**Background**

A plant moves loaded pallets between its store and its lines all day over level concrete, indoors and dry, at 5 to 40 °C. It needs a driverless pallet truck that picks pallets off the floor, carries them low and sets them down. A walking operator must be able to take over by a handle. About 200 trucks a year are wanted. The maker is a welding and machining shop for handling equipment. It has no press for large panels, and its machining table takes pieces up to 500 mm.

**Goals**

- Carry 1,500 kg, centred 600 mm from the fork heel.
- Lift by at least 100 mm within 4 s, fully loaded.
- Travel at 0.9 m/s empty and 0.7 m/s loaded; climb a 10 m ramp of 5% loaded.
- Stop within 0.7 m from loaded speed on dry concrete.
- Work 4 h between charges.
- Navigate with a clear view over loaded pallets 1,800 mm tall.

**Constraints**

- Pallets are 144 mm high with openings 100 mm high, for forks 685 mm over both and 1,150 mm long. Their lower boards run along the forks.
- Width at most 1,050 mm; height at most 2,300 mm, for the doors.
- Turning radius at most 1,650 mm, handle parked.
- Mass at most 375 kg, ready to run.
- 48 V, with 2.1 kW of motors in all, to suit the fleet's chargers.
- People lean on trucks: 200 N sideways at 1.8 m height, 350 N on the handle.
- No gap over 8 mm may open at the top of the body as the load rises.
- Safety to ISO 3691-4.
- Works cost about 15,000 euros, with tooling money for small parts only.

**Design reasoning**

## What 1,500 kg does to the truck

The payload sits 600 mm behind the heel. With the drive wheel 1,115 mm ahead of the load rollers, it lies 895 mm behind the wheel, so the rollers take 1,500 × 895 / 1,115 = 1,204 kg. About 50 kg of fork frame adds to that: 6.15 kN a fork. With the forks up, the rollers stand 47 mm nearer the drive wheel and take 6.4 kN a fork, 3.2 kN a roller. The 82 mm rollers are rated at 600 kg each.

Loaded, the truck weighs 1,832 kg. At a rolling resistance of 2% it needs 360 N on the level and 1.26 kN on the ramp.

## Turning without scrubbing the load rollers

| Choice | Taken | Rejected, and why |
|---|---|---|
| Drive | One steered wheel, two sprung castors | Two fixed drive wheels: their axle stays parallel to the rollers' axles, so every turn drags the rollers sideways |
| Steering range | ±90° | ±60°: the guard's corner sweeps 1,728 mm, over the limit |
| Fork guidance | Rocker below, two links above | Vertical rails: long straight tracks, and a second mechanism for the rollers |
| Lifting force | Hydraulic ram and bought power pack | Electric spindle: it needs its own brake and overload protection; the pack includes check and relief valves |
| Covers | Folded 2 mm sheet | Moulded panels: large tools for 200 sets a year |
| Battery | Lithium iron phosphate, 26 kg | Lead-acid at about 76 kg: 382 kg in all, over the limit |

At 90° the truck turns about the middle of its load rollers. The farthest point is then the handle's belly button, at about 1,480 mm.

## A drive that fits on a small machining table

The 0.9 kW servo stands still on the steering plate and drives down through a hollow slewing ring into a 36:1 wheel gearbox. At 3,000 rpm the 230 mm wheel runs at 1.0 m/s. It gives 93 N·m rated and 230 N·m peak. The ramp takes 1,260 × 0.115 = 145 N·m, so it is climbed above the rating, for 20 s at 0.5 m/s.

Loaded and at rest, the drive wheel carries at most 4.9 kN. Pivoting it on the spot takes about 0.6 × 4,900 × 0.02 = 59 N·m. The 0.4 kW steering servo gives 1.27 × 35 × 105/30 = 156 N·m, 130 after losses. The slewing ring's static rating is 50.9 kN.

Gear centres need machining, and the welded frame is too big for the table. So a separate plate, 348 × 238 mm, holds motors, gears and wheel. It is built up on the bench, goes up into the frame, and eight screws hold its two lands against welded bars. The frame's three lift pivots are reamed in line after welding, through 26 mm holes in the left wall that are then plugged.

## Lifting both ends of the forks with one ram

The rocker and upper links are 140 mm between pins and form a parallelogram, so the forks rise 120 mm and stay upright. The rocker also pushes a rod along each fork, which swings a roller arm down by 53°.

- **Ram:** about 1,600 kg rises. Near the top the ram moves 0.955 mm per mm of lift, so it needs 16.4 kN. A 45 mm bore gives that at 10.3 MPa; the relief valve opens at 14.
- **Time:** 3.8 L/min moves the ram at 40 mm/s, so the stroke takes 3 s.
- **Push rods:** 6.15 kN × 145 / 26.2 = 34 kN each with the forks down. The 32 × 7 tube bears 89 MPa at its four 6 mm cross holes, its 20 × 40 bushes 43 MPa. Each rod is a turnbuckle, so its fork can be levelled in place.

Lowered, the forks' tops stand at 80 mm and the rollers at 82.

The forks move on an arc, so a straight rear cover would open a gap at the deck. A faceted apron under the heel's rim follows the arc and keeps 4 to 7 mm from the deck's edge. Behind the mast, where the deck is cut away for its foot, the mast's shelf reaches back toward the apron and leaves 3 to 7 mm. A shelf 6 mm shorter would leave 9 to 13.

## Seeing over the load and around the corners

A raised pallet stands 100 mm off the floor, so an 1,800 mm load ends at 1,900. The navigation lidar's window begins at 2,037, on a 60 × 60 × 4 mast. A 200 N push at 1.8 m bends the mast 0.5 mm at 12 MPa.

Two safety lidars hang under hoods at the front corners and scan above the guard, whose top is at 86 mm. The guard is 940 mm wide and reaches 49 mm beyond the hoods on each side. Two more lidars sit in the fork tips, and a camera looks through the heel wall.

## Handing over to a walker

The tiller steers by wire. A gas spring lifts it, and in manual mode the brake opens only between 12° and 48° of pitch. A fixed 10 mm bar closes both hand loops, so a pull on the handle passes the throttles by.

The spring brake gives 5 × 36 / 0.115 = 1.57 kN at the tyre. From 0.8 m/s the loaded truck brakes in 0.38 m; with 0.2 s of delay it needs 0.54 m.

## What 200 a year allows

| Pieces | Material | Process | What it asks of the shape |
|---|---|---|---|
| Hull, drive plate, posts | S235, 4 to 12 mm | Laser, fold, weld | Flat blanks, wide bends |
| Steering plate | S235, 15 mm blank | Laser, mill | All gear centres in one piece |
| Forks, heel wall, lugs | S355, 5 to 20 mm | Laser, fold, weld | Bores reamed after welding |
| Roller arms | 42CrMo4 | Investment casting | Cheeks, cranks and bar in one |
| Tiller knuckle | Cast steel | Investment casting | A shoulder under each cheek |
| Link pins | 42CrMo4 | Turn, harden, grind | One diameter, 20 mm |
| Ring gear, pinion | C45 | Turn, hob | Teeth open at both ends |
| Bonnet, ledge, hatch | DC01, 2 mm | Laser, fold, weld | Straight bend lines |
| Handle shells; throttles | PA6-GF30; PA6 | Injection moulding | 1° draft, even walls |
| Scanner hoods, belly button | ABS | Injection moulding | One tool for both hoods |

Motors, gearbox, wheels, castors, ram, power pack, sensors and battery are bought.

## Leads that move, and the way back in

The ram's hose hangs in a loop of 75 mm radius. The fork leads rise through clips and loop over between the heel wall and the body. Mast leads run inside the tube, with a split grip at each end.

The frame is welded and coated first. Then come guard, corner lidars and castors, the drive from below, hydraulics, electrical plate, fork frame, mast, tiller unit, bonnet and battery. For service the battery lifts out through a magnetic hatch, which gives a hand access to the bonnet's single plug. With the bonnet off, six screws and the plugs of five leads free the tiller unit and lay the drive open.

## Verdicts and weak spots

- **Payload:** to be tested. Rollers and rods have margin; the heel wall is estimated at 170 MPa in S355 and needs a strain test and a fatigue sum.
- **Lift:** met, 120 mm in 3 s; asked were 100 in 4.
- **Pallets:** met; 685 over the forks, 1,150 long, 82 high for openings of 100.
- **Speed:** met, 1.0 m/s empty and 0.8 loaded, against 0.9 and 0.7.
- **Ramp:** force met, 145 of 230 N·m; motor heating to be tested.
- **Stopping:** to be tested; 0.54 m calculated.
- **4 h of work:** to be tested. Always loaded, it draws about 410 W for travel and 100 W for electronics; 2,880 Wh × 0.8 / 510 = 4.5 h. Over 4 h, 66 W are left for lifting and steering.
- **View over the load:** met, by 137 mm.
- **Width, height, mass:** met; 940 of 1,050 mm, 2,080 of 2,300 mm, 332 of 375 kg.
- **Turning:** met, 1,480 of 1,650 mm.
- **48 V and 2.1 kW:** met; 0.9 + 0.4 + 0.8.
- **200 N at 1.8 m:** mast met, 12 of 235 MPa; tipping met, 360 N·m against 332 × 9.81 × 0.25 = 814; the lean on the sprung castors and the sensor head's screws to be tested.
- **350 N on the handle:** to be tested; the knuckle is estimated at 160 MPa with 400 N.
- **Gap at the deck:** missed at the two upper corners, where 9 mm open against 8; the rest is to be tested. As drawn it is 7 mm at most along the apron, also behind the mast, where the longer shelf takes 6 mm off the gap (13 − 6 = 7 mm). Beside the side panels it is 6 mm: the heel wall and rim reach 348 mm from the middle, the panels' inner faces stand at 354, and 2 mm are left for the welds' tolerance. The rim passes the bonnet's cheeks with 3 mm of play. That play over the whole stroke, and the two upper corners, where the rim steps back behind the apron, are to be tested. With the forks 15 mm up, the rim stands 538 + 6 − 535 = 9 mm behind the deck there, so its edge must first be drawn forward along the apron.
- **ISO 3691-4:** missed when driving forks first, where only plain obstacle lidars look ahead. Before release, safety lidars of PL d must watch that way. The corner lidars are 80 mm high, so it is still open whether a flatter type fits the 55 mm tips, or where else one could look past a pallet. The model doesn't have them yet. The rest is to be tested.
- **5 to 40 °C:** to be tested, with cold oil and with warm electronics under the bonnet.
- **Cost:** not costed; parts and hours must be summed against 15,000 euros before release. Folded covers, the bought power pack and moulds for small parts only serve it.

Three more weak spots stay open. The guard is rigid and has no contact edge, so protection rests on the lidars; the risk assessment must show that they suffice, or the guard needs an edge. The steering has no brake, and a trip cuts its torque: if its gears don't hold the wheel's angle, the servo needs one. With the forks down, the roller arms clear the floor by only 11 mm, and the lidars scan too high to see a stray 22 mm board, so between pallets the truck travels with its forks about 23 mm up. The arms swing down as the forks rise, so ahead of the rollers this puts them at 27; with the forks 15 mm up they would stand at only 22. The computer sees to that: before each run without a load it pumps for 0.6 s from the low switch (24 mm of ram at 40 mm/s), and again if that switch comes back on. How well the height repeats with cold and warm oil is to be tested; if poorly, it needs a switch of its own. Before a pallet the forks must come down again: at 80 + 23 = 103 mm they don't enter.

design.py (build123d, millimetres) builds the pieces and their assembly, and ends with product, the parts list, where each made piece names the folder of its shop programs. Its other words: bodies: what moves as one, the first standing still; joins: how the copies of a body hold; joints: a tree, each at 0 in the pose drawn; stops: copies that meet at the end of a range; loops: pins that close a linkage; couples: gears, screws, belts and cables; rolls: how it runs on the floor; springs: their two ends; cables: drawn only; order: each copy with the way it comes from, and how far; show: about six seconds of the product at work; along: threaded on before the wire is fixed; carries: the load of its use; yearly: how many are made in a year; spec: the ratings, loads, sizes and flows of such a product; drives: what moves each axis; tools: tool points with their payload; unit: two parts of one bought reducer or screw. Part 1 of 6:

FILE: design.py
"""Driverless low-lift pallet truck, 1,500 kg. y runs from the guard's front to the fork tips."""
from math import asin, atan2, cos, degrees, dist, hypot, radians, sin, sqrt, tan, acos

from build123d import *


def polar(radius, angle, about=(0, 0)):
    return about[0] + radius * cos(radians(angle)), about[1] + radius * sin(radians(angle))


def circle_of(count, across, first=0, about=(0, 0)):
    return [polar(across / 2, first + 360 * k / count, about) for k in range(count)]


def corners(half_u, half_v, about=(0, 0)):
    return [(about[0] + i * half_u, about[1] + j * half_v) for i in SIDES for j in SIDES]


def around(about, spots):
    return [(about[0] + u, about[1] + v) for u, v in spots]


SIDES = (-1, 1)
LENGTH, WIDTH, HEIGHT = 1715, 940, 2080
CLEAR = {3: 3.4, 4: 4.5, 5: 5.5, 6: 6.6, 8: 9, 10: 11}  # clearance holes
PITCH = {3: 0.5, 4: 0.7, 5: 0.8, 6: 1, 8: 1.25, 10: 1.5, 12: 1.75, 20: 2.5}
SUNK_HEAD = 2.24  # ISO 10642 head over thread
CLINCH_HOLE = 5.4  # for M4 self-clinching nuts
WAY, PLUG_WAY, WIDE_WAY = 11, 18, 36  # for split cable bushes; with its bush out, the first passes a lamp's plug (9.3 across) or ferrules, the others an RJ45 (14)
SLIT = 0.4  # a lead is pushed sideways into a bush or grip
SEAM = 0.2  # gap at a weld
WASHER_T = 1.6  # ISO 7089 M6 and M8, ISO 7093 M6

# Hull: the dark skirt and both side panels
BODY_HALF, BODY_FRONT, FACET, HULL_T, HULL_R = 358, 100, 55, 4, 8
GROUND_CLEARANCE, SKIRT_TOP, SIDE_TOP, HEEL = 50, 378, 850, 565
SIDE_EDGE = [(250, SKIRT_TOP, 22), (300, 812, 15), (355, SIDE_TOP, 15)]
BONNET_SCREW, BAND_SCREW, CLIP_SCREW = (499, 785), (299, 483), (522, 493)
INSIDE = BODY_HALF - HULL_T
CHARGE_SOCKET, CHARGE_HOLE, CHARGE_SCREWS = (322, 345), 30, 23
REAMER_WAY = 26  # in the left wall, on each of the lift's three pivot axes: a piloted line reamer goes in there once the frame is welded

# Drive frame
PLATE_Z, PLATE_T, PLATE_BACK = 301, 12, 505
PLATE_TOP = PLATE_Z + PLATE_T
BULKHEAD_Y, BULKHEAD_T, BULKHEAD_TOP = 372, 6, 770
BULKHEAD_BACK = BULKHEAD_Y + BULKHEAD_T
DUCT_Z = 590
BULKHEAD_WAYS, CAMERA_WAY, MAST_LEAD_WAY, PUMP_WAY, PUMP_CLIP = [(-340, 410), (340, 410)], (332, 370), (0, DUCT_Z), (80, 360), (98, 545)
POST_T, SHELF_T, SHELF_HALF, SHELF_Y = 10, 10, 120, (405, 534)  # the shelf's rear edge keeps 3 to 7 from the heel's apron
CASTOR_X, CASTOR_Y, CASTOR_D, CASTOR_W, CASTOR_H, CASTOR_TRAIL = 259, 233, 100, 40, 141, 38
CASTOR_BOLTS, STOOL, STOOL_T, STOOL_LONG = corners(40, 30), PLATE_Z - CASTOR_H, 8, 116
SCANNER_WAY, SCANNER_CLIP, ATTITUDE_AT, ATTITUDE_BOLTS = (285, 138), (292, 225), (-280, 335), [(-28, 0), (28, 0)]

# Silver covers
COVER_T, COVER_R, COVER_PLAY = 2, 3, 0.8  # a nylon pad fills that play at each side screw
COVER_HALF = INSIDE - COVER_PLAY
LEDGE_Z, BROW_Z, DECK_Z, DECK_FRONT, DECK_BACK, DECK_HALF = 554, 815, 890, 397, 535, 332
CONSOLE_SLOPE, WALL_LEAN, COVER_GAP = 35, 9, 1
BROW_Y = DECK_FRONT - (DECK_Z - BROW_Z) / tan(radians(CONSOLE_SLOPE))
LEDGE_BACK = BROW_Y - (BROW_Z - LEDGE_Z) * tan(radians(WALL_LEAN))
CHAMFER = COVER_HALF - DECK_HALF
ARCH_FOOT, ARCH_TOP, ARCH_HIGH, ARCH_R, ARCH_SCREW = 238, 190, 115, 70, (61, 106)
COVE_R, COVE_TOE, COVE_PLAY = 8, LEDGE_BACK - 15, 0.6  # beside the arch, the bonnet's wall blends into the ledge
LEDGE_SCREWS = corners(91, 35, (0, 188))
HATCH_EDGE, HATCH_LIP, HATCH_TUCK = -103, 30, 10
BUTTON_ROW, STOP_X, SMALL_BUTTON_X, CONSOLE_SCREW_X, CONSOLE_BRACKET_T, BUTTON_HOLE = -79, 283, 116, 329, 5, 22.3
ANTENNAS = [(242, 487), (293, 487)]
MAGNETS = [(-111, 425), (-111, 505)]

# Guard and corner scanners
GUARD_TUBE, GUARD_WALL, GUARD_Z, GUARD_CORNER, GUARD_BACK = 28, 2, 66, 122, 282
GUARD_PLATE_T, GUARD_RAIL, GUARD_STRIP_T, GUARD_SCREW_Z = 6, (6, 31), 6, 68
GUARD_SCREW_X, GUARD_SCREW_Y, GUARD_HOLE, GUARD_GAP = 165, 215, 8, WASHER_T  # the strip stands off the hull on shim washers, and its screws have room in wide holes
GUARD_TOP = GUARD_Z + GUARD_TUBE / 2 + GUARD_PLATE_T
HOOD_HALF, HOOD_OUT, HOOD_Z, HOOD_R, HOOD_T, HOOD_INSET = 43, 92, (124, 178), 12, 3, 8
SCANNER_OUT, SCANNER_TOP, HOOD_SCREW, HOOD_WAY = 48, HOOD_Z[1] - 2 * HOOD_T, (18, 152), 140
SCANNER_SCREWS = corners(22, 22, (0, -SCANNER_OUT))

# Mast, screen and sensor head
MAST, MAST_WALL, MAST_R, MAST_Y, MAST_TOP = 60, 4, 6, 488, 1790
FOOT_HALF, FOOT_DEEP, FOOT_T, FOOT_BOLTS, MAST_WAY = 102, 72, 12, corners(88, 18), 44
MAST_LEADS, MAST_LEAD = (-12, -6, 0, 6, 12), 4.5  # side by side
SHELF_TOP = DECK_Z - COVER_T
MAST_Z = SHELF_TOP + FOOT_T
HEAD_HOLES_X, HEAD_HOLES_Z = 15, (1776, 1751, 1726)
SCREEN_W, SCREEN_H, SCREEN_DEEP, SCREEN_Z, SCREEN_T, BEZEL_T = 305, 206, 46.5, 1437, 1.5, 3
WINDOW_W, WINDOW_H, VESA = 255, 162, 75  # VESA 75
SCREEN_POSTS, SCREEN_BOLTS = corners(SCREEN_W / 2 - 8, SCREEN_H / 2 - 14), corners(HEAD_HOLES_X, 28)
HEAD_T, HEAD_HALF, HEAD_FRONT, COLLAR_Z, HEAD_KNEE, HEAD_TOP, PLATFORM_T = 3, 67, -88, (1763, 1792), 1932, 1984, 3
COLLAR_HALF, HEAD_BACK = MAST / 2 + 0.8 + HEAD_T, MAST / 2 + 1.5 + HEAD_T  # room for the tube's tolerance and two coats; set screws take it up from behind
HEAD_WINDOW, HEAD_WINDOW_Z = 30, 1862
LIDAR_D, LIDAR_Y = 84, (HEAD_FRONT + HEAD_BACK) / 2
PLATFORM_SCREWS, LIDAR_SCREWS = corners(55, 48, (0, LIDAR_Y)), circle_of(4, 64, 45, (0, LIDAR_Y))
PLATFORM_HOLES = corners(46, 16, (0, LIDAR_Y))
EAR_Y, EAR_Z, EAR_SCREW, SPOT_Z, SPOT_PIVOT, SPOT_SCREW = -18, 1950, 15, 1962, 42, 11
SPOT_CLAMP, SPOT_TILT, SPOT_TAIL = 12, 55, -24  # the lens looks down; tilted 50 degrees in the slots, it puts the spot 2 m ahead of the guard
SPOT_BOLTS = [(-SPOT_PIVOT, 0), (SPOT_CLAMP - SPOT_PIVOT, 0)]

# Steering and traction
DRIVE_Y, WHEELBASE, WHEEL_D, WHEEL_W, WHEEL_RIM = 270, 1115, 230, 75, 180
DRIVE = (0, DRIVE_Y)
WHEEL_BOLTS, WHEEL_PILOT, WHEEL_WEB = circle_of(5, 80, 90), 50, 10
MODULE, RING_TEETH, PINION_TEETH, ENCODER_TEETH, BACKLASH = 2, 105, 30, 21, 0.15
TRACTION_RATIO, GEARHEAD_RATIO = 36, 35
RING_Z, RING_FACE, RING_FLOOR, RING_BORE = 268, 22, 6, 134
SLEW_BORE, SLEW_OD, SLEW_W, SLEW_ROLLERS, SLEW_ROLLER = 80, 165, 22, 124, 8.8
SLEW_Z = RING_Z + RING_FLOOR
SLEW_INNER, SLEW_OUTER = circle_of(10, 97), circle_of(10, 148)
PINION_ANGLE, ENCODER_ANGLE = -10 * 360 / RING_TEETH, 62 * 360 / RING_TEETH
PINION_AT = polar(MODULE * (RING_TEETH + PINION_TEETH) / 2, PINION_ANGLE, DRIVE)
ENCODER_AT = polar(MODULE * (RING_TEETH + ENCODER_TEETH) / 2, ENCODER_ANGLE, DRIVE)
MOTOR_BOLTS, GEARHEAD_BOLTS, ENCODER_BOLTS = circle_of(4, 145, 45), circle_of(4, 100, 45), corners(26, 26)
GEARHEAD_PILOT, ENCODER_PILOT, PINION_BORE, ENCODER_BORE, GEAR_HUB = 80, 32, 22, 10, 9
KEY, KEY_PROUD, KEYWAY = 6, 2.5, 2.8  # DIN 6885 6 x 6; it bears 56 MPa at the rated torque and 138 at the peak
STEERING_BLANK, STEERING_T, SPACER_SEAT, SPACER_SEAT_DEEP = 15, 14, 116, 1
STEERING_TOP = PLATE_Z + STEERING_T
STEER_RANGE, STOP_RADIUS, SWITCH_LONG, LIMIT_REACH, HEIGHT_REACH = 90, 93, 43.5, STEERING_T + 1.5, 9.5
STEER_STOPS = [polar(STOP_RADIUS, 90 - s * (STEER_RANGE + 16), DRIVE) for s in SIDES]  # screw heads, which the one in the ring gear meets 8 degrees beyond the range
STEER_SWITCHES = [polar(STOP_RADIUS, 90 - s * (STEER_RANGE + 5), DRIVE) for s in SIDES]  # they sense that head from 1 degree beyond it
STEERING_PLATE, STEERING_CORNER, STEERING_PLAY = (-174, 174, 124, 362), 40, 0.5  # it goes up into the drive plate's opening
SEAT_HALF, SEAT_W, SEAT_T, SEAT_LAP, SEAT_BOLTS_X = 176, 32, 12, 22, (-135, -100, 100, 135)  # the wheel's load presses its two lands against these bars
SEATS = [(STEERING_PLATE[2], 1), (STEERING_PLATE[3], -1)]  # the plate's edge, and the way to its middle
SEAT_BOLTS = [(x, edge + inward * SEAT_LAP / 2) for edge, inward in SEATS for x in SEAT_BOLTS_X]
LAND = SEAT_LAP + 1
STEERING_SEATS = [(SLEW_BORE, DRIVE), (GEARHEAD_PILOT, PINION_AT), (ENCODER_PILOT, ENCODER_AT)]
GEAR_GUARD_T, GEAR_GUARD_HALF, GEAR_GUARD_Z, GEAR_GUARD_WAY, GEAR_GUARD_Y = 1.5, 150, 263, 176, (155, 232, 385)
GEAR_GUARD_SCREWS = [(s * (GEAR_GUARD_HALF + 12), y) for y in (194, 310) for s in SIDES]
STEERING_THREADS = {4: around(ENCODER_AT, ENCODER_BOLTS), 5: GEAR_GUARD_SCREWS, 6: around(PINION_AT, GEARHEAD_BOLTS), 8: around(DRIVE, MOTOR_BOLTS) + STEER_STOPS, 12: STEER_SWITCHES}

# Forks
FORK_W, FORK_DEEP, FORK_SPAN, FORK_TOP, FORK_T, FORK_R, FORK_NOSE, NOSE_HALF = 182, 55, 685, 80, 5, 7.5, 1590, 48
FORK_X, FORK_BOTTOM = (FORK_SPAN - FORK_W) / 2, FORK_TOP - FORK_DEEP
HEEL_T, HEEL_HALF, HEEL_TOP, HEEL_RIM, RIM_T = 6, 348, 887, 27, 4
HEEL_FRONT = HEEL - HEEL_T
DOUBLER_T, TIP_LIDAR_Y, TIP_SCREWS, TIP_LEAD = 10, 1680, [(-14, -14), (14, 14)], (67, 69)
LEAD_TUBE, LEAD_TUBE_Y, HEEL_CLIP, CAMERA_CLIP = (12, 1.5), (HEEL + 25, FORK_NOSE - 60), (316, 400), (116, 336)
BEAM, BEAM_Z, CAMERA_Z, CAMERA_SCREW = (30, 100, 4), 185, 150, 48

# Lift linkage, as (y, z) with the forks lowered
STROKE, LINK = 120, 140
LINK_RUN = sqrt(LINK**2 - (STROKE / 2) ** 2)
LINK_SLOPE = degrees(asin(STROKE / 2 / LINK))
ROCKER_FORK, LINK_FORK = (522, 76), (531, 700)
ROCKER_FRAME, LINK_FRAME = [(y - LINK_RUN, z + STROKE / 2) for y, z in (ROCKER_FORK, LINK_FORK)]
APRON_T, APRON_HALF, APRON_ANGLES = 2, HEEL_HALF - RIM_T - SEAM, range(156, 213, 14)
APRON = [polar(LINK, a, (DECK_BACK + 5.5 + LINK_RUN, HEEL_TOP - RIM_T - SEAM - LINK * sin(radians(APRON_ANGLES[0])))) for a in APRON_ANGLES]
ROD_FRONT = polar(34, 221, ROCKER_FORK)
ROCKER_TUBE, ROCKER_TUBE_AT = (34, 4), (ROCKER_FORK[0] - LINK_RUN / 2, ROCKER_FORK[1] + STROKE / 4)
ROLLER_D, ROLLER_W, ROLLER_CORE, ROLLER_APART = 82, 96, 68, 106
ROLLER_WINDOW, WINDOW_CORNER = (54, 102), 14  # half width and length about the bogie's pin; rocked 12 degrees on a 22 mm pallet board, a tyre stays 7 from its edge
BOGIE = (DRIVE_Y + WHEELBASE, ROLLER_D / 2)
ARM_REACH, ARM_CRANK = (145, 12), polar(30, 119)
ARM_PIVOT = (BOGIE[0] - ARM_REACH[0], BOGIE[1] - ARM_REACH[1])
ROD_REAR = (ARM_PIVOT[0] + ARM_CRANK[0], ARM_PIVOT[1] + ARM_CRANK[1])
# At 1,500 kg a rod is pushed with 34 kN: its bushes bear 43 MPa, and it buckles at 100 kN.
ROD_D, ROD_WALL, ROD_THREAD, ROD_PITCH, ROD_W, EYE_DEEP, EYE_LENGTH, EYE_PLAIN, ROD_END = 32, 7, 20, 1.5, 40, 30, 92, 44, 62
RAM_FOOT, RAM_TOP, RAM_BORE, RAM_ROD = (470, 353), (505, 638), 45, 30
RAM_STROKE, RAM_PISTON = 120, (44, 66)  # the piston meets its gland 0.6 beyond the high switch, and the relief valve opens; the rocker lugs are then still 7 from the battery
FRAME_PIVOTS = [ROCKER_FRAME, RAM_FOOT, LINK_FRAME]
RAM_CLOSED = dist(RAM_FOOT, RAM_TOP)
RAM_TRAVEL = dist(RAM_FOOT, (RAM_TOP[0], RAM_TOP[1] + STROKE)) - RAM_CLOSED
PIN, BUSH, PIN_SLIP, BUSH_PLAY = 20, 23, 0.03, 0.04  # pins slip into their lugs, are kept by head and circlip, and run in composite bushes
PIN_FLOAT, PIN_SHIM = 2, 1.8  # room between lug and circlip for the plates' tolerance, the weld's pull and the coat; a shim ring under the head is picked to take it up
EYE_W, LUG_T, LUG_PLAY, SIDE_PLAY = 20, 12, 1, 0.5  # side play between welded lugs, and between machined or cast ones
LUG_IN = EYE_W / 2 + LUG_PLAY  # a pair of lugs round one eye
LUG_OUT = LUG_IN + LUG_T
OUTER_IN = LUG_OUT + LUG_PLAY  # a pair of eyes round the lugs
POST_IN = OUTER_IN + EYE_W + LUG_PLAY
CRANK_IN = ROD_W / 2 + LUG_PLAY  # a pair of cranks round a rod's eye
CRANK_OUT = CRANK_IN + LUG_T
ROCKER_LUG_IN = CRANK_OUT + LUG_PLAY
ROCKER_LUG_OUT = ROCKER_LUG_IN + EYE_W
HANGER_BOSS = (36, 7)
BOGIE_IN, BOGIE_T, AXLE_END, ARM_HALF = 50, 8, 16, 75
CHEEK_IN = BOGIE_IN + BOGIE_T + SIDE_PLAY
ROLLER_BEARING = (20, 47, 14)  # 6204
ROLLER_SEAT = ROLLER_W / 2 - 1 - ROLLER_BEARING[2]
CIRCLIP = {20: (19, 1.2, 4, 2.6, 2, 3.6), 25: (23.9, 1.2, 4.4, 3, 2, 4.2)}  # DIN 471: groove, thickness, lug, back, plier hole, gap
LINK_R, SWITCH_RADIUS = 21, 72
LINK_SPACER, LINK_SPACER_LONG = (28, 3.5), 2 * OUTER_IN - 0.2
LIFT_SWITCHES = [polar(SWITCH_RADIUS, s * (LINK_SLOPE + degrees(asin((LINK_R - 1) / SWITCH_RADIUS))), LINK_FRAME) for s in SIDES]  # an upper link's edge reaches each at the stroke's end
PACK_AT, PACK_BOLT = (200, 530), 32
PACK_BOLTS = [(PACK_AT[0] + s * PACK_BOLT, PACK_AT[1]) for s in SIDES]
HOSE_D, HOSE_BEND, PACK_PORT, RAM_PORT = 13, 75, (-100, 67, 0), (-62, -38, 48)  # DN6 EN 857 1SC, 225 bar; the ports are the ends of its ferrules
BATTERY, BATTERY_X, BAND_T, BAND_Z = (172, 140, 538), -244, 2.5, (425, 690)  # the lower band stands above the ram's axis and the raised rocker lugs

# Tiller
TILLER_Y, KNUCKLE_Y, KNUCKLE_Z, TILLER_LEAN, TILLER_DOWN, TILLER_SWING = 194, 182, 670, 18, 60, 60  # beyond that swing the head would strike the bonnet
BARREL_D, BARREL_W, NECK_D, NECK_Z, BOOT_D, BOOT_RIBS, BOOT_SEAT = 86, 105, 87, 610, 95, 5, 76
TILLER_W, TILLER_DEEP, TILLER_LONG, TILLER_T, TILLER_PIN, TILLER_BUSH = 77, 44, 200, 3, 12, 14
TILLER_SCREWS, TILLER_BAR = corners(29.5, 50, (0, 125)), 8
BRIDGE_T, BRIDGE_HALF, BRIDGE_Y, BRIDGE_HEEL, BRIDGE_BOLTS = 8, 190, (128, 238), 335, corners(218, 11, (0, 277))  # its screws stand behind the ledge, where a driver reaches them
BRIDGE_TOP, ARCH_PLATE_HALF, ARCH_PLATE_T = LEDGE_Z - COVER_T, ARCH_SCREW[0] + 17, 5
STEM_TOP, STEM_WAIST, STEM_BORE, STEM_BOLT, STEM_PILOT, STEM_END = 64, 32, 14, 21, 20, 460
TILLER_BEARING, HOUSING_H, HOUSING_BOLTS, SENSOR_BOLTS = (25, 47, 12), 50, circle_of(4, 78, 45), circle_of(2, 57)  # 6005
HOUSING_Z = BRIDGE_TOP - BRIDGE_T - HOUSING_H
SWING_STOP, SWING_STOP_R = 10, 22  # a dowel in the stem that runs in a sector of the bridge
LEVER_Z, LEVER_T, LEVER_BORE, LEVER_HUB, LEVER_REACH = STEM_END + 1, 8, 22, 38, 32  # a spring on this lever draws the tiller back to straight ahead
CENTRING_ANGLE, CENTRING_SPAN, LEVER_SCREWS = 198, 176, (135, 225)
CENTRING_POSTS = [polar(reach, CENTRING_ANGLE, (0, TILLER_Y)) for reach in (LEVER_REACH, CENTRING_SPAN)]
# Under manual control the brake is off only between these pitches. At either stop the cam's corner is 4 from the rim of the sensor, which switches at 1.5.
ZONE_CAM, ZONE_GAP, ZONE_X, DRIVING_ZONE = 36, 0.8, -12, (12, 48)
ZONE_THREAD, ZONE_LONG, ZONE_NUT, ZONE_LUG_Z, ZONE_LUG_T = 8, 35, 4, 43, 3  # two nuts set the gap
# The hinge is shut all round at every pitch: a shroud on each side of the arm, and a fixed cover that the rear one slides under. Angles are from the rear, with the tiller at rest.
FRONT_SHROUD = [(16, 218), (29, 240), (TILLER_W / 2, 258)]  # half width, lower edge; its steps follow the knuckle's round neck
REAR_SHROUD_R, REAR_SHROUD_END, HINGE_COVER, HINGE_SCREWS = 40, -26, (-28, 41), (-14, 27)  # the arm stops 28 short of the cover's edge
DOWEL_TIGHT = 0.03  # both stop dowels sit in holes from an undersize reamer
PITCH_STOP, PITCH_STOP_AT = 8, (TILLER_DEEP / 2 + 4, 22)  # in the arm's coordinates
STRUT_FOOT, STRUT_TOP, STRUT_PIN, STRUT_THREAD, STRUT_EYE, STRUT_LUG = polar(27, 215), (8.5, 130), 6, 5, 10, 10
STRUT_SIDE = -STRUT_EYE / 2 - STRUT_LUG  # where both of its lugs begin

# Tiller head: two moulded shells, parted along the middle of the loops
GRIP_TILT, GRIP_HALF, GRIP_FRONT, GRIP_BACK, GRIP_FLOOR, GRIP_CHIN, GRIP_TOP = 28, 40, -198, 16, -16, -28, 69
GRIP_WALL, GRIP_ROUND, GRIP_SPLIT, GRIP_FLAT, GRIP_DROOP, DRAFT = 3, 5, 30, 82, 19, 1
LOOP_ROWS = [(30, -58, 44, 37, 42), (58, -52, 39, 34, 43), (90, -48, 35, 31, 42), (124, -48, 31, 27, 32), (158, -54, 23, 19, 20), (181, -72, 17, 16, 16), (189, -101, 15, 16, 16),
             (174, -132, 16, 16, 16), (136, -154, 17, 16, 16), (100, -163, 17, 16, 16), (70, -166, 16, 16, 16)]  # x, y, half width, height above and below the parting
THROTTLE_Y, THROTTLE_X, THROTTLE_WALL, THROTTLE_TURN = -166, (44, 76), 2.2, 30
# A fixed bar closes both loops: a pull of 200 N on one bends it 0.1 at 50 MPa. The throttles turn on it and carry none of that; a shaft beside it ties them to the sensor.
GRIP_BAR, GRIP_BAR_HALF, THROTTLE_PLAY = 10, 100, 0.3  # its ends stand against two of the lid's bosses
THROTTLE_SHAFT, THROTTLE_CRANK, THROTTLE_GRIP, ROTOR_D, ROTOR_W = 4, 14, 56, 15, 8
THROTTLE_SEAT, THROTTLE_SEAT_DEEP = 3.95, 13.5  # the shaft is pressed into both
KEY_DECK_AT, KEY_DECK_SLOPE, LIFT_KEYS, KEY_SLANT, HORN_Y = (108, -63, 36), 27, [(-12, -3), (13, 1)], 28, -118
GRIP_SCREWS = [(s * x, y, rise) for s in SIDES for x, y, rise in ((24, -180, 17), (56, -42, 17), (181, -72, 2), (104, -162, 2))]  # x, y, joint above the parting
HEAD_BRACKET_T, HEAD_CLAMP_T, HEAD_BOLTS, HEAD_WAY = 6, 2, corners(22, 17, (0, -51)), 12
BELLY_RIM, BELLY_NOSE, BELLY_TRAVEL, BELLY_X, BELLY_STEM, BELLY_PIN = -202, -244, 4, 11, 9.6, 3
TILLER_BOARD, TILLER_BOARD_AT = (60, 56), (-118, -4)
TILLER_BOARD_HOLES = [(-25, -23), (25, 23)]
TILLER_PLUGS = {"trunk": (-11, 22), "left keys": (-22, -4), "right keys": (22, -1), "horn": (-13, -22), "throttle": (2, -22)}

# Electrical plate, as (x, z)
PANEL_Y, PANEL_T, PANEL_HALF, PANEL_Z, PANEL_SPACER = 359, 5, 335, (385, 780), 8
PANEL_NOTCH = (315, 738)  # its upper corners pass the console's brackets
PANEL_BOLTS, PANEL_WAYS = [(s * 326, z) for s in SIDES for z in (420, 720)], [MAST_LEAD_WAY, (185, DUCT_Z)]
DUCT_HALF, DUCT_HIGH, DUCT_DEEP, DUCT_T, SLOT_PITCH, SLOT = 318, 40, 60, 1.5, 15, 9
DUCT_SCREWS = [(x, 0) for x in (-300, -100, 100, 300)]
UNITS = {  # middle, width, height, depth
    "Bonnet socket": ((-285, 690), 64, 60, 44), "Charge fuse": ((-240, 722), 20, 40, 24), "Main fuse": ((-210, 705), 32, 84, 30), "Computer": ((-75, 712), 180, 112, 50), "Safety relay": ((255, 708), 120, 100, 62),
    "Contactor": ((-285, 525), 58, 66, 62), "Distribution block": ((-212, 500), 60, 84, 40), "Traction drive": ((-103, 505), 150, 96, 45), "Ethernet switch": ((30, 491), 104, 50, 28),
    "Sounder": ((120, 527), 62, 62, 34), "Steering drive": ((180, 436), 116, 78, 35), "Converter": ((285, 500), 70, 110, 34)}
# These three stand 46 or more from the duct, so an RJ45 plug with its boot comes out, and a finger reaches its latch from the front.
NETWORK = {"Ethernet switch": (-3, -2, -1, 0, 1), "Computer": (1,), "Safety relay": (2,)}  # each port faces a slot of the duct
RJ45, RJ45_PROUD, RJ45_BOOT = (11.7, 8), 12, 24  # IEC 60603-7: width and height; how far plug and boot stand out of the port
CLIP_REACH, CLIP_RISE = 18, 8  # from a P-clip's screw to its lead
CHARGE_X, MINUS_X, PUMP_Z, STEERING_Z = -247.5, -187.5, 412, 430  # the runs of the power cables
PANEL_CLIPS = [*((CHARGE_X + CLIP_REACH, z, 0) for z in (400, 632)), (MINUS_X - CLIP_REACH, 632, 180), *((x, PUMP_Z - CLIP_REACH, -90) for x in (-155, -30)),
               *((x, STEERING_Z + CLIP_REACH, 90) for x in (-10, 85))]  # x, z, turn
LOOM, LOOM_SADDLES = 16, [(x, 243) for x in (-187, 30, 195)]  # the bonnet's leads run so far behind its wall
IO_BOARD, IO_BOARD_AT, STANDOFF_H, BOARD_T = (140, 90), (105, 700), 10, 1.6
IO_BOARD_HOLES = corners(IO_BOARD[0] / 2 - 5, IO_BOARD[1] / 2 - 5)
IO_PLUGS = {name: (SLOT_PITCH * (k - 3.5), row) for row, names in (
    (36, ("computer", "spot", "left lamp", "right lamp", "low", "high", "start", "supply")),
    (-36, ("drives", "tiller", "swing", "valve", "pump", "sounder"))) for k, name in enumerate(names)}


# ---------------------------------------------------------------- sketches and features that many pieces use
CUT, KEEP = Mode.SUBTRACT, Mode.INTERSECT
X, Y, Z = Vector(1, 0, 0), Vector(0, 1, 0), Vector(0, 0, 1)


def at_x(x):
    """Sketch plane for (y, z); it extrudes toward +x."""
    return Plane.YZ.offset(x)


def at_y(y):
    """Sketch plane for (x, z); it extrudes toward -y."""
    return Plane.XZ.offset(-y)


def at_z(z):
    return Plane.XY.offset(z)


def lifted(sketch, plane):
    """The sketch on that plane, facing the plane's way."""
    return [plane * (f if f.normal_at().Z > 0 else -f) for f in sketch.sketch_local.faces()]


def outline(points, plane=Plane.XY):
    """A closed outline through corners (u, v) or (u, v, radius)."""
    spots, ends = [Vector(p[:2]) for p in points], []
    with BuildSketch() as sketch:
        with BuildLine():
            for k, (here, point) in enumerate(zip(spots, points)):
                back, on = (spots[k - 1] - here).normalized(), (spots[(k + 1) % len(spots)] - here).normalized()
                radius, half = point[2] if len(point) > 2 else 0, acos(max(-1, min(1, back.dot(on)))) / 2
                ends.append((here + back * radius / tan(half), here + on * radius / tan(half)))
                if radius:
                    ThreePointArc(ends[-1][0], here + (back + on).normalized() * radius * (1 / sin(half) - 1), ends[-1][1])
            for (_, start), (end, _) in zip(ends, ends[1:] + ends[:1]):
                if (end - start).length > 1e-6:
                    Line(start, end)
        make_face()
    return lifted(sketch, plane)


def oblong(u0, u1, v0, v1, plane=Plane.XY, radius=0):
    return outline([(u0, v0, radius), (u1, v0, radius), (u1, v1, radius), (u0, v1, radius)], plane)


def discs(across, spots=((0, 0),), plane=Plane.XY):
    with BuildSketch() as sketch:
        with Locations(*spots):
            Circle(across / 2)
    return lifted(sketch, plane)


def hexagon(flats, plane=Plane.XY, about=(0, 0)):
    return outline(circle_of(6, flats / cos(radians(30)), 0, about), plane)


def lobes(circles, plane=Plane.XY):
    """A band drawn anticlockwise round circles (u, v, radius); a negative radius is a hollow, 0 a corner."""
    ways = []
    for a, b in zip(circles, circles[1:] + circles[:1]):
        ways.append(degrees(atan2(b[1] - a[1], b[0] - a[0]) - acos((a[2] - b[2]) / dist(a[:2], b[:2]))))
    with BuildSketch() as sketch:
        with BuildLine():
            for k, (a, b) in enumerate(zip(circles, circles[1:] + circles[:1])):
                if a[2]:
                    sweep = (ways[k] - ways[k - 1]) % 360 - 360 * (a[2] < 0)
                    ThreePointArc(*(polar(a[2], ways[k] - sweep * f, a) for f in (1, 0.5, 0)))
                Line(polar(a[2], ways[k], a), polar(b[2], ways[k], b))
        make_face()
    return lifted(sketch, plane)


def folded(points, thickness, radius, plane=Plane.XY):
    """The section of a bent sheet. The points follow one face, and the metal lies to their left; radius is the inside one."""
    spots = [Vector(p) for p in points]
    lefts = [Z.cross((b - a).normalized()) for a, b in zip(spots, spots[1:])]
    face, back = [tuple(points[0])], [tuple(spots[0] + lefts[0] * thickness)[:2]]
    for here, a, b in zip(spots[1:], lefts, lefts[1:]):
        outside = a.cross(b).Z > 0
        across = here + (a + b) * (thickness / (1 + a.dot(b)))
        face.append((here.X, here.Y, radius + thickness * outside))
        back.append((across.X, across.Y, radius + thickness * (not outside)))
    return outline([*face, tuple(points[-1]), tuple(spots[-1] + lefts[-1] * thickness)[:2], *back[::-1]], plane)


def both_sides(half):
    """The corners of an outline's right half, followed by their mirror images."""
    return [*half, *((-p[0], *p[1:]) for p in half[::-1])]


def block(x0, x1, y0, y1, z0, z1, radius=0, mode=Mode.ADD):
    extrude(oblong(x0, x1, y0, y1, at_z(z0), radius), z1 - z0, mode=mode)


def holes(across, spots, plane, depth):
    extrude(discs(across, spots, plane), depth, mode=CUT)


def countersunk(thread, spots, plane, depth):
    """Holes for countersunk screws, from the plane inward."""
    with Locations(*(plane * Pos(*spot) for spot in spots)):
        CounterSinkHole(CLEAR[thread] / 2, SUNK_HEAD * thread / 2, depth, 90)


def spun(profile, mode=Mode.ADD):
    """Revolves corners (radius, z) about z."""
    revolve(outline(profile, Plane.XZ), Axis.Z, mode=mode)


def turned(profile):
    with BuildPart() as piece:
        spun(profile)
    return piece.part


def gear(teeth, plane=Plane.XY):
    """Involute teeth of 20 degrees, the first on +x."""
    pitch = MODULE * teeth / 2
    base, root, tip = pitch * cos(radians(20)), pitch - 1.25 * MODULE, pitch + MODULE
    involute = lambda r: degrees(tan(acos(min(1, base / r))) - acos(min(1, base / r)))
    half = lambda r: 90 / teeth - degrees(BACKLASH / 2 / pitch) + involute(pitch) - involute(r)
    with BuildLine() as tooth:
        for s in SIDES:
            ThreePointArc(*(polar(r, s * half(r)) for r in (max(root, base), pitch, tip)))
            if base > root:
                Line(polar(root, s * half(root)), polar(base, s * half(base)))
        ThreePointArc(*(polar(tip, s * half(tip)) for s in (-1, 0, 1)))
        ThreePointArc(*(polar(root, a) for a in (half(root), 180 / teeth, 360 / teeth - half(root))))
    with BuildSketch() as sketch:
        make_face([edge.rotate(Axis.Z, 360 * k / teeth) for k in range(teeth) for edge in tooth.edges()])
    return lifted(sketch, plane)


def plan(inset, back, radius=0):
    """The body's faceted plan, so far inside the hull's outer face, from the left rear to the right rear."""
    side, front, shift = BODY_HALF - inset, BODY_FRONT + inset, inset * tan(radians(22.5))
    right = [(BODY_HALF - FACET - shift, front), (side, BODY_FRONT + FACET + shift)]
    right = [*((*p, radius) if radius else p for p in right), (side, back)]
    return [*((-p[0], *p[1:]) for p in right[::-1]), *right]


def toward(spot, way):
    """A place at spot whose z points that way."""
    return Location(Plane(spot, z_dir=way))


CONSOLE = Plane((0, DECK_FRONT, DECK_Z), X, (0, -sin(radians(CONSOLE_SLOPE)), cos(radians(CONSOLE_SLOPE))))
WALL = Plane((0, LEDGE_BACK, LEDGE_Z), X, (0, -cos(radians(WALL_LEAN)), sin(radians(WALL_LEAN))))
ARCH_BACK = WALL.offset(-COVER_T)
FACETS = [Pos(s * (BODY_HALF - FACET / 2), BODY_FRONT + FACET / 2, 0) * Rot(0, 0, 45 * s) for s in SIDES]
ON_MAST = Pos(0, MAST_Y, 0)
ON_SCREEN = Pos(0, MAST_Y - MAST / 2, SCREEN_Z) * Rot(90, 0, 0)
ON_KNUCKLE = Pos(0, KNUCKLE_Y, KNUCKLE_Z)
ON_TILLER = ON_KNUCKLE * Rot(TILLER_LEAN, 0, 0)
ARM_ANGLE = TILLER_LEAN + GRIP_TILT
ON_GRIP = ON_TILLER * Pos(0, 0, TILLER_LONG) * Rot(-ARM_ANGLE, 0, 0)
ARM_TOP, GRIP_HEEL = Plane(Rot(ARM_ANGLE, 0, 0)), (GRIP_FLOOR / tan(radians(ARM_ANGLE)), GRIP_FLOOR)  # the arm's end, in the head's coordinates
KEY_DECK = Plane(KEY_DECK_AT, (1, 0, -tan(radians(GRIP_DROOP))), (tan(radians(GRIP_DROOP)), -tan(radians(KEY_DECK_SLOPE)), 1))


# ---------------------------------------------------------------- drive frame, one weldment
def make_hull():
    with BuildPart() as hull:
        extrude(folded(plan(0, HEEL), HULL_T, HULL_R, at_z(GROUND_CLEARANCE)), SIDE_TOP - GROUND_CLEARANCE)
        above = [(0, SKIRT_TOP), *SIDE_EDGE, (HEEL, SIDE_TOP, 8), (HEEL, SKIRT_TOP), (HEEL + 9, SKIRT_TOP), (HEEL + 9, DECK_Z), (0, DECK_Z)]
        extrude(outline(above, at_x(0)), WIDTH, both=True, mode=CUT)
        holes(GUARD_HOLE, [(s * GUARD_SCREW_X, GUARD_SCREW_Z) for s in SIDES], at_y(BODY_FRONT), -HULL_T)
        holes(GUARD_HOLE, [(GUARD_SCREW_Y, GUARD_SCREW_Z)], at_x(-BODY_HALF), 2 * BODY_HALF)
        for s, facet in zip(SIDES, FACETS):
            face = Plane(facet * Location(Plane.XZ))
            holes(CLEAR[4], [(i * HOOD_SCREW[0], HOOD_SCREW[1]) for i in SIDES], face, -HULL_T - 1)
            holes(WAY, [(0, HOOD_WAY)], face, -HULL_T - 1)
            side = Plane((s * BODY_HALF, 0, 0), Y, X * s)
            countersunk(4, [(y, s * z) for y, z in (BONNET_SCREW, BAND_SCREW, CLIP_SCREW)], side, HULL_T)
        left = Plane((-BODY_HALF, CHARGE_SOCKET[0], CHARGE_SOCKET[1]), Y, -X)  # charging socket
        holes(CHARGE_HOLE, [(0, 0)], left, -HULL_T)
        countersunk(4, [(s * CHARGE_SCREWS, 0) for s in SIDES], left, HULL_T)
        holes(REAMER_WAY, FRAME_PIVOTS, at_x(-BODY_HALF), HULL_T)
    return hull.part


def make_drive_plate():
    with BuildPart() as plate:
        extrude(outline(plan(HULL_T + SEAM / 2, PLATE_BACK, HULL_R)), PLATE_T)
        block(*(v + s * STEERING_PLAY for v, s in zip(STEERING_PLATE, SIDES * 2)), 0, PLATE_T, STEERING_CORNER + STEERING_PLAY, CUT)
        for across, spots in ((WAY, both_sides([SCANNER_WAY])), (8, BRIDGE_BOLTS), (4, around(ATTITUDE_AT, ATTITUDE_BOLTS) + both_sides([SCANNER_CLIP]))):
            holes(across, spots, Plane.XY, PLATE_T)
    return plate.part


def steering_blank(thickness):
    with BuildPart() as plate:
        block(*STEERING_PLATE, 0, thickness, STEERING_CORNER)
        for across, spot in STEERING_SEATS:
            holes(across, [spot], Plane.XY, thickness)
    return plate.part


def make_steering_plate():  # holds the gears' centres; it is machined by itself, and bolted into the frame with the whole drive on it
    with BuildPart() as plate:
        add(steering_blank(STEERING_T))
        for edge, inward in SEATS:
            block(*STEERING_PLATE[:2], *sorted((edge, edge + inward * LAND)), PLATE_T, STEERING_T, mode=CUT)
        holes(SPACER_SEAT, [DRIVE], Plane.XY, SPACER_SEAT_DEEP)
        for across, spots in (*STEERING_THREADS.items(), (CLEAR[8], SEAT_BOLTS)):
            holes(across, spots, Plane.XY, STEERING_T)
        countersunk(5, around(DRIVE, SLEW_INNER), at_z(STEERING_T), STEERING_T)
    return plate.part


def make_seat_bar():  # welded on the drive plate, over one end of its opening
    with BuildPart() as bar:
        block(-SEAT_HALF, SEAT_HALF, SEAT_LAP - SEAT_W, SEAT_LAP, 0, SEAT_T, 3)
        holes(8, [(x, SEAT_LAP / 2) for x in SEAT_BOLTS_X], Plane.XY, SEAT_T)
    return bar.part


def make_bulkhead():
    waist, narrow = 545, INSIDE - 8  # the bonnet's cheeks pass above the waist
    with BuildPart() as wall:
        extrude(outline(both_sides([(INSIDE, PLATE_TOP), (INSIDE, waist), (narrow, waist, 3), (narrow, BULKHEAD_TOP, 3)]), at_y(0)), -BULKHEAD_T)
        for x0, x1, z0, z1 in ((-280, -170, 390, 670), (100, 270, DUCT_Z - 30, 730)):
            extrude(oblong(x0, x1, z0, z1, at_y(0), 25), -BULKHEAD_T, mode=CUT)
        for across, spots in ((WAY, BULKHEAD_WAYS), (PLUG_WAY, [PUMP_WAY, CAMERA_WAY]), (WIDE_WAY, [MAST_LEAD_WAY]), (4, [PUMP_CLIP]), (6, PANEL_BOLTS), (CLEAR[8], PACK_BOLTS)):
            holes(across, spots, at_y(0), -BULKHEAD_T)
    return wall.part


def make_mast_post():
    top, foot, waist = SHELF_TOP - SHELF_T, 425, 495
    with BuildPart() as post:
        extrude(outline([(BULKHEAD_BACK, PLATE_TOP), (foot, PLATE_TOP), (foot, 630, 40), (waist, 695, 20), (waist, 835, 20), (SHELF_Y[1] - 14, 860, 8), (SHELF_Y[1] - 14, top),
                         (SHELF_Y[0] + 8, top), (BULKHEAD_BACK, 800, 20)], at_x(0)), POST_T)
        holes(PIN, [LINK_FRAME], at_x(0), POST_T)
        holes(12, LIFT_SWITCHES, at_x(0), POST_T)
    return post.part


def make_mast_shelf():
    with BuildPart() as shelf:
        block(-SHELF_HALF, SHELF_HALF, SHELF_Y[0] - MAST_Y, SHELF_Y[1] - MAST_Y, 0, SHELF_T, 5)
        holes(MAST_WAY, [(0, 0)], Plane.XY, SHELF_T)
        holes(CLEAR[8], FOOT_BOLTS, Plane.XY, SHELF_T)
        holes(8.1, [(x, y - MAST_Y) for x, y in MAGNETS], at_z(SHELF_T), -SHELF_T)
    return shelf.part


def make_ram_lug():
    with BuildPart() as lug:
        extrude(lobes([(BULKHEAD_BACK, PLATE_TOP, 0), (RAM_FOOT[0] + 30, PLATE_TOP, 0), (*RAM_FOOT, 23), (BULKHEAD_BACK, RAM_FOOT[1] + 23, 0)], at_x(0)), LUG_T)
        holes(PIN, [RAM_FOOT], at_x(0), LUG_T)
    return lug.part


def make_rocker_hanger():
    with BuildPart() as lug:
        extrude(lobes([(ROCKER_FRAME[0] - 50, PLATE_Z, 0), (*ROCKER_FRAME, 32), (ROCKER_FRAME[0] + 50, PLATE_Z, 0)], at_x(0)), EYE_W)
        holes(HANGER_BOSS[0] + 2 * SEAM, [ROCKER_FRAME], at_x(0), EYE_W)
    return lug.part


def make_hanger_boss():
    with BuildPart() as tube:
        extrude(discs(HANGER_BOSS[0]), ROD_W)
        holes(BUSH, [(0, 0)], Plane.XY, ROD_W)
    return tube.part


def make_castor_stool():
    half, seat = STOOL / 2, PLATE_Z - STOOL
    with BuildPart() as stool:
        extrude(oblong(-half, half, seat, PLATE_Z, at_x(0), 2 * STOOL_T), STOOL_LONG / 2, both=True)
        extrude(oblong(STOOL_T - half, half - STOOL_T, seat + STOOL_T, PLATE_Z - STOOL_T, at_x(0), STOOL_T), STOOL_LONG, both=True, mode=CUT)
        holes(8, CASTOR_BOLTS, at_z(seat), STOOL_T)
    return stool.part


def make_battery_band():
    half, deep = BATTERY[0] / 2 + 1 + BAND_T, BATTERY[1] + 3 + BAND_T
    with BuildPart() as band:
        extrude(folded([(half, 0), (half, deep), (-half, deep), (-half, 0)], BAND_T, BAND_T), 40)
    return band.part


def make_console_bracket():
    under = CONSOLE.offset(-COVER_T)
    crest = under.origin.Z - (under.origin.Y - BULKHEAD_Y) * tan(radians(CONSOLE_SLOPE))
    end = under.from_local_coords((0, BUTTON_ROW - 10, 0))
    with BuildPart() as bracket:
        extrude(folded([(BULKHEAD_Y, BULKHEAD_TOP - 35), (BULKHEAD_Y, crest), (end.Y, end.Z)], CONSOLE_BRACKET_T, CONSOLE_BRACKET_T, at_x(0)), 13, both=True)
        holes(5, [(0, BUTTON_ROW)], under, -CONSOLE_BRACKET_T)
    return bracket.part


# ---------------------------------------------------------------- silver covers
def arch(grow):
    return outline(both_sides([(ARCH_FOOT + grow, -20), (ARCH_FOOT + grow, COVE_R), (ARCH_TOP + grow, ARCH_HIGH + grow, ARCH_R)]), WALL)


def make_ledge_band():
    low = SKIRT_TOP - 12  # it dips into the skirt
    with BuildPart() as band:
        extrude(folded(plan(HULL_T + COVER_PLAY, BAND_SCREW[0] + 18), COVER_T, HULL_R, at_z(low)), LEDGE_Z - COVER_T - low)
        extrude(oblong(280, HEEL, 0, 440, at_x(-WIDTH / 2)), WIDTH, mode=CUT)  # clears the charging socket
        holes(CLINCH_HOLE, [BAND_SCREW], at_x(-WIDTH / 2), WIDTH)
    return band.part


def make_ledge_top():  # its corner weld with the band is dressed round
    """The ledge, with the arched insert bent up from its rear edge."""
    top = WALL.from_local_coords((0, ARCH_HIGH + 5, 0))
    with BuildPart() as ledge:
        extrude(folded([(top.Y, top.Z), (LEDGE_BACK, LEDGE_Z), (COVE_TOE - 5, LEDGE_Z)], COVER_T, COVER_R, at_x(0)), ARCH_FOOT, both=True)
        extrude(arch(0), 30, both=True, mode=KEEP)
        extrude(outline(plan(HULL_T + COVER_PLAY, COVE_TOE - COVER_GAP, HULL_R + COVER_T), at_z(LEDGE_Z)), -COVER_T)
        holes(BOOT_SEAT, [(0, TILLER_Y)], at_z(LEDGE_Z), -COVER_T)
        holes(CLEAR[5], LEDGE_SCREWS, at_z(LEDGE_Z), -COVER_T)
        holes(CLEAR[4], [(s * ARCH_SCREW[0], ARCH_SCREW[1]) for s in SIDES], WALL, -COVER_T)
    return ledge.part


def bonnet_sheet(front):
    """Console and deck from the points in front on, with the corners that meet the deck's chamfers."""
    extrude(folded([(DECK_BACK, DECK_Z), (DECK_FRONT, DECK_Z), *front], COVER_T, COVER_R, at_x(0)), COVER_HALF, both=True)
    down = CHAMFER / sin(radians(CONSOLE_SLOPE))
    for s in SIDES:
        edge = s * (DECK_HALF - 3)
        extrude(outline([(edge, DECK_FRONT - 4), (s * WIDTH, DECK_FRONT - 4), (s * WIDTH, HEEL), (edge, HEEL)], at_z(DECK_Z)), -8, mode=CUT)
        extrude(outline([(edge, 0), (edge, -7), (s * (DECK_HALF + 2.8), -7), (s * (COVER_HALF + 1), -down - 4), (s * WIDTH, -down - 4), (s * WIDTH, 0)], CONSOLE), 6, both=True, mode=CUT)

def deck_chamfer(s):
    """The 45 degree flange along one side of the deck."""
    wide, back = CHAMFER * sqrt(2), DECK_FRONT + 4
    path = [(s * COVER_HALF, DECK_Z - CHAMFER), (s * DECK_HALF, DECK_Z), (s * (DECK_HALF - 10), DECK_Z)]
    extrude(folded(path[::s], COVER_T, COVER_R, at_y(DECK_BACK)), DECK_BACK - back)
    slope = Plane((s * DECK_HALF, DECK_FRONT, DECK_Z), (s, 0, -1), (s, 0, 1))
    reach = CHAMFER / tan(radians(CONSOLE_SLOPE))
    extrude(outline([(5, s * 4), (5, s * -3.3), (wide, s * (1.7 - reach)), (wide, s * 4)], slope), -COVER_T)


def make_bonnet():
    knee, foot = (WALL.from_local_coords((0, up, 0)) for up in (2 * COVE_R, COVE_PLAY))
    with BuildPart() as bonnet:
        bonnet_sheet([(BROW_Y, BROW_Z), (knee.Y, knee.Z)])
        extrude(folded([(knee.Y, knee.Z), (foot.Y, foot.Z), (COVE_TOE, foot.Z)], COVER_T, COVE_R, at_x(0)), COVER_HALF, both=True)
        deck_chamfer(1)
        extrude(arch(COVER_GAP), 30, both=True, mode=CUT)
        extrude(oblong(-WIDTH, HATCH_EDGE, -HATCH_LIP, 0, CONSOLE), 6, both=True, mode=CUT)
        block(-WIDTH, HATCH_EDGE, DECK_FRONT - 5, HEEL, DECK_Z - 9, DECK_Z, mode=CUT)
        block(-WIDTH, FOOT_HALF + COVER_GAP, MAST_Y - FOOT_DEEP / 2 - COVER_GAP, HEEL, SHELF_TOP, DECK_Z, 2, CUT)
        extrude(outline([(-150, -110, 26), (150, -110, 26), (150, -63, 20), (0, -33, 500), (-150, -63, 20)], CONSOLE), -COVER_T, mode=CUT)  # recess of the middle buttons
        holes(BUTTON_HOLE, [(s * STOP_X, BUTTON_ROW) for s in SIDES], CONSOLE, -COVER_T)  # IEC 60947 22 mm
        holes(CLEAR[5], [(s * CONSOLE_SCREW_X, BUTTON_ROW) for s in SIDES], CONSOLE, -COVER_T)
        holes(CLEAR[6], ANTENNAS, at_z(DECK_Z), -COVER_T)
    return bonnet.part


def make_hatch():
    lip = CONSOLE.from_local_coords((0, COVER_GAP - HATCH_LIP, 0))
    with BuildPart() as hatch:
        bonnet_sheet([(lip.Y, lip.Z)])
        block(HATCH_EDGE - COVER_GAP, WIDTH, 0, HEEL, BROW_Z, DECK_Z + 1, mode=CUT)
        deck_chamfer(-1)
    return hatch.part


def make_hatch_tongue():  # tucks under the console, beside its bracket; the magnets hold the hatch's far side down
    with BuildPart() as tongue:
        block(14 - CONSOLE_SCREW_X, -166, -HATCH_LIP - HATCH_TUCK, -10, -COVER_T, 0, 3)
    return tongue.part


def make_switch_panel():
    with BuildPart() as panel:
        block(-162, 162, -119 - BUTTON_ROW, -35 - BUTTON_ROW, -COVER_T, 0, 5)
        holes(BUTTON_HOLE, [(k * SMALL_BUTTON_X, 0) for k in (-1, 0, 1)], Plane.XY, -COVER_T)
    return panel.part


def make_bonnet_cheek():
    wall, console, top = WALL.offset(-COVER_T - SEAM), CONSOLE.offset(-COVER_T - SEAM), DECK_Z - CHAMFER - COVER_T * cos(radians(45))
    on_wall = lambda z: wall.origin.Y + (z - wall.origin.Z) * tan(radians(WALL_LEAN))
    on_console = lambda z: console.origin.Y + (z - console.origin.Z) / tan(radians(CONSOLE_SLOPE))
    brow = wall.origin.Z + (on_wall(wall.origin.Z) - on_console(wall.origin.Z)) / (1 / tan(radians(CONSOLE_SLOPE)) - tan(radians(WALL_LEAN)))
    low, apron = LEDGE_Z - COVER_T + COVE_PLAY, BONNET_SCREW[1] - 20
    with BuildPart() as cheek:
        extrude(outline([(on_wall(low), low), (on_wall(low) + 55, low, 3), (on_wall(apron) + 55, apron, 30), (DECK_BACK, apron, 5), (DECK_BACK, top), (on_console(top), top), (on_wall(brow), brow, COVER_R)], at_x(0)), COVER_T)
        holes(CLINCH_HOLE, [BONNET_SCREW], at_x(0), COVER_T)
    return cheek.part


# ---------------------------------------------------------------- guard and corner scanners
def make_guard_tube():
    half, front, radius = WIDTH / 2 - GUARD_TUBE / 2, GUARD_TUBE / 2, GUARD_CORNER - GUARD_TUBE / 2
    with BuildPart() as tube:
        with BuildLine():
            FilletPolyline((-half, GUARD_BACK), (-half, front), (half, front), (half, GUARD_BACK), radius=radius)
        with BuildSketch(Plane((-half, GUARD_BACK, 0), X, -Y)):
            Circle(GUARD_TUBE / 2)
            Circle(GUARD_TUBE / 2 - GUARD_WALL, mode=CUT)
        sweep()
    return tube.part


def make_guard_plate():
    """The flat rail on the tube, with its seven ties."""
    (outer, inner), back = GUARD_RAIL, GUARD_BACK + 9
    hoop = lambda inset, end: outline(both_sides([(WIDTH / 2 - inset, inset, GUARD_CORNER - inset), (WIDTH / 2 - inset, end)]))
    with BuildPart() as plate:
        extrude(hoop(outer, GUARD_BACK), GUARD_PLATE_T)
        extrude(hoop(inner, HEEL), GUARD_PLATE_T, mode=CUT)
        block(-19, 19, outer + 5, BODY_FRONT, 0, GUARD_PLATE_T)
        for s in SIDES:
            for x0, x1, y0, y1 in ((298, 320, outer + 5, 125), (325, WIDTH / 2 - inner + 5, 120, 140), (BODY_HALF, WIDTH / 2 - inner + 5, back - 20, back)):
                block(*sorted((s * x0, s * x1)), y0, y1, 0, GUARD_PLATE_T)
        extrude(outline(plan(-GUARD_GAP - GUARD_STRIP_T - SEAM / 2, HEEL, HULL_R + HULL_T + GUARD_STRIP_T)), GUARD_PLATE_T, mode=CUT)
    return plate.part


def make_guard_strip():
    low = GROUND_CLEARANCE + 5
    with BuildPart() as strip:
        extrude(folded(plan(-GUARD_GAP - GUARD_STRIP_T, GUARD_BACK + 12), GUARD_STRIP_T, HULL_R + HULL_T, at_z(low)), GUARD_TOP - low)
        holes(6, [(s * GUARD_SCREW_X, GUARD_SCREW_Z) for s in SIDES], at_y(BODY_FRONT - GUARD_GAP), GUARD_STRIP_T)
        holes(6, [(GUARD_SCREW_Y, GUARD_SCREW_Z)], at_x(-WIDTH / 2), WIDTH)
    return strip.part


def make_scanner_bracket():
    (low, top), half, out = HOOD_Z, HOOD_HALF - HOOD_INSET, HOOD_OUT - HOOD_INSET
    with BuildPart() as bracket:
        extrude(folded([(0, low), (0, top), (-out, top)], HOOD_T, HOOD_T, at_x(0)), half, both=True)
        extrude(outline(both_sides([(half, -out, HOOD_R - HOOD_INSET), (half, 5)]), at_z(low)), top - low, mode=KEEP)
        countersunk(3, SCANNER_SCREWS, at_z(top), HOOD_T)
        holes(CLINCH_HOLE, [(s * HOOD_SCREW[0], HOOD_SCREW[1]) for s in SIDES], at_y(0), HOOD_T)
        holes(WAY, [(0, HOOD_WAY)], at_y(0), HOOD_T)
    return bracket.part


def hood_form(inset):
    with BuildPart() as form:
        extrude(oblong(inset - HOOD_HALF, HOOD_HALF - inset, inset - HOOD_OUT, 20 - inset, at_z(HOOD_Z[0]), HOOD_R - inset), HOOD_Z[1] - HOOD_T - inset - HOOD_Z[0], taper=DRAFT)
        fillet(form.edges().group_by(Axis.Z)[-1], 6 - inset)
    return form.part


def make_scanner_hood():
    """Open below and behind; it is clamped between bracket and lidar."""
    low, top = HOOD_Z[0], HOOD_Z[1] - HOOD_T
    with BuildPart() as hood:
        add(hood_form(0))
        add(hood_form(HOOD_T), mode=CUT)
        extrude(outline([(-1.5, low), (-1.5 + (top - low) * tan(radians(DRAFT)), top), (20, top), (20, low)], at_x(0)), HOOD_HALF, both=True, mode=CUT)
        block(HOOD_INSET - HOOD_HALF - 1, HOOD_HALF - HOOD_INSET + 1, -2 * HOOD_T - 1, 0, low, top, mode=CUT)
        holes(CLEAR[3], SCANNER_SCREWS, at_z(top), -HOOD_T)
    return hood.part
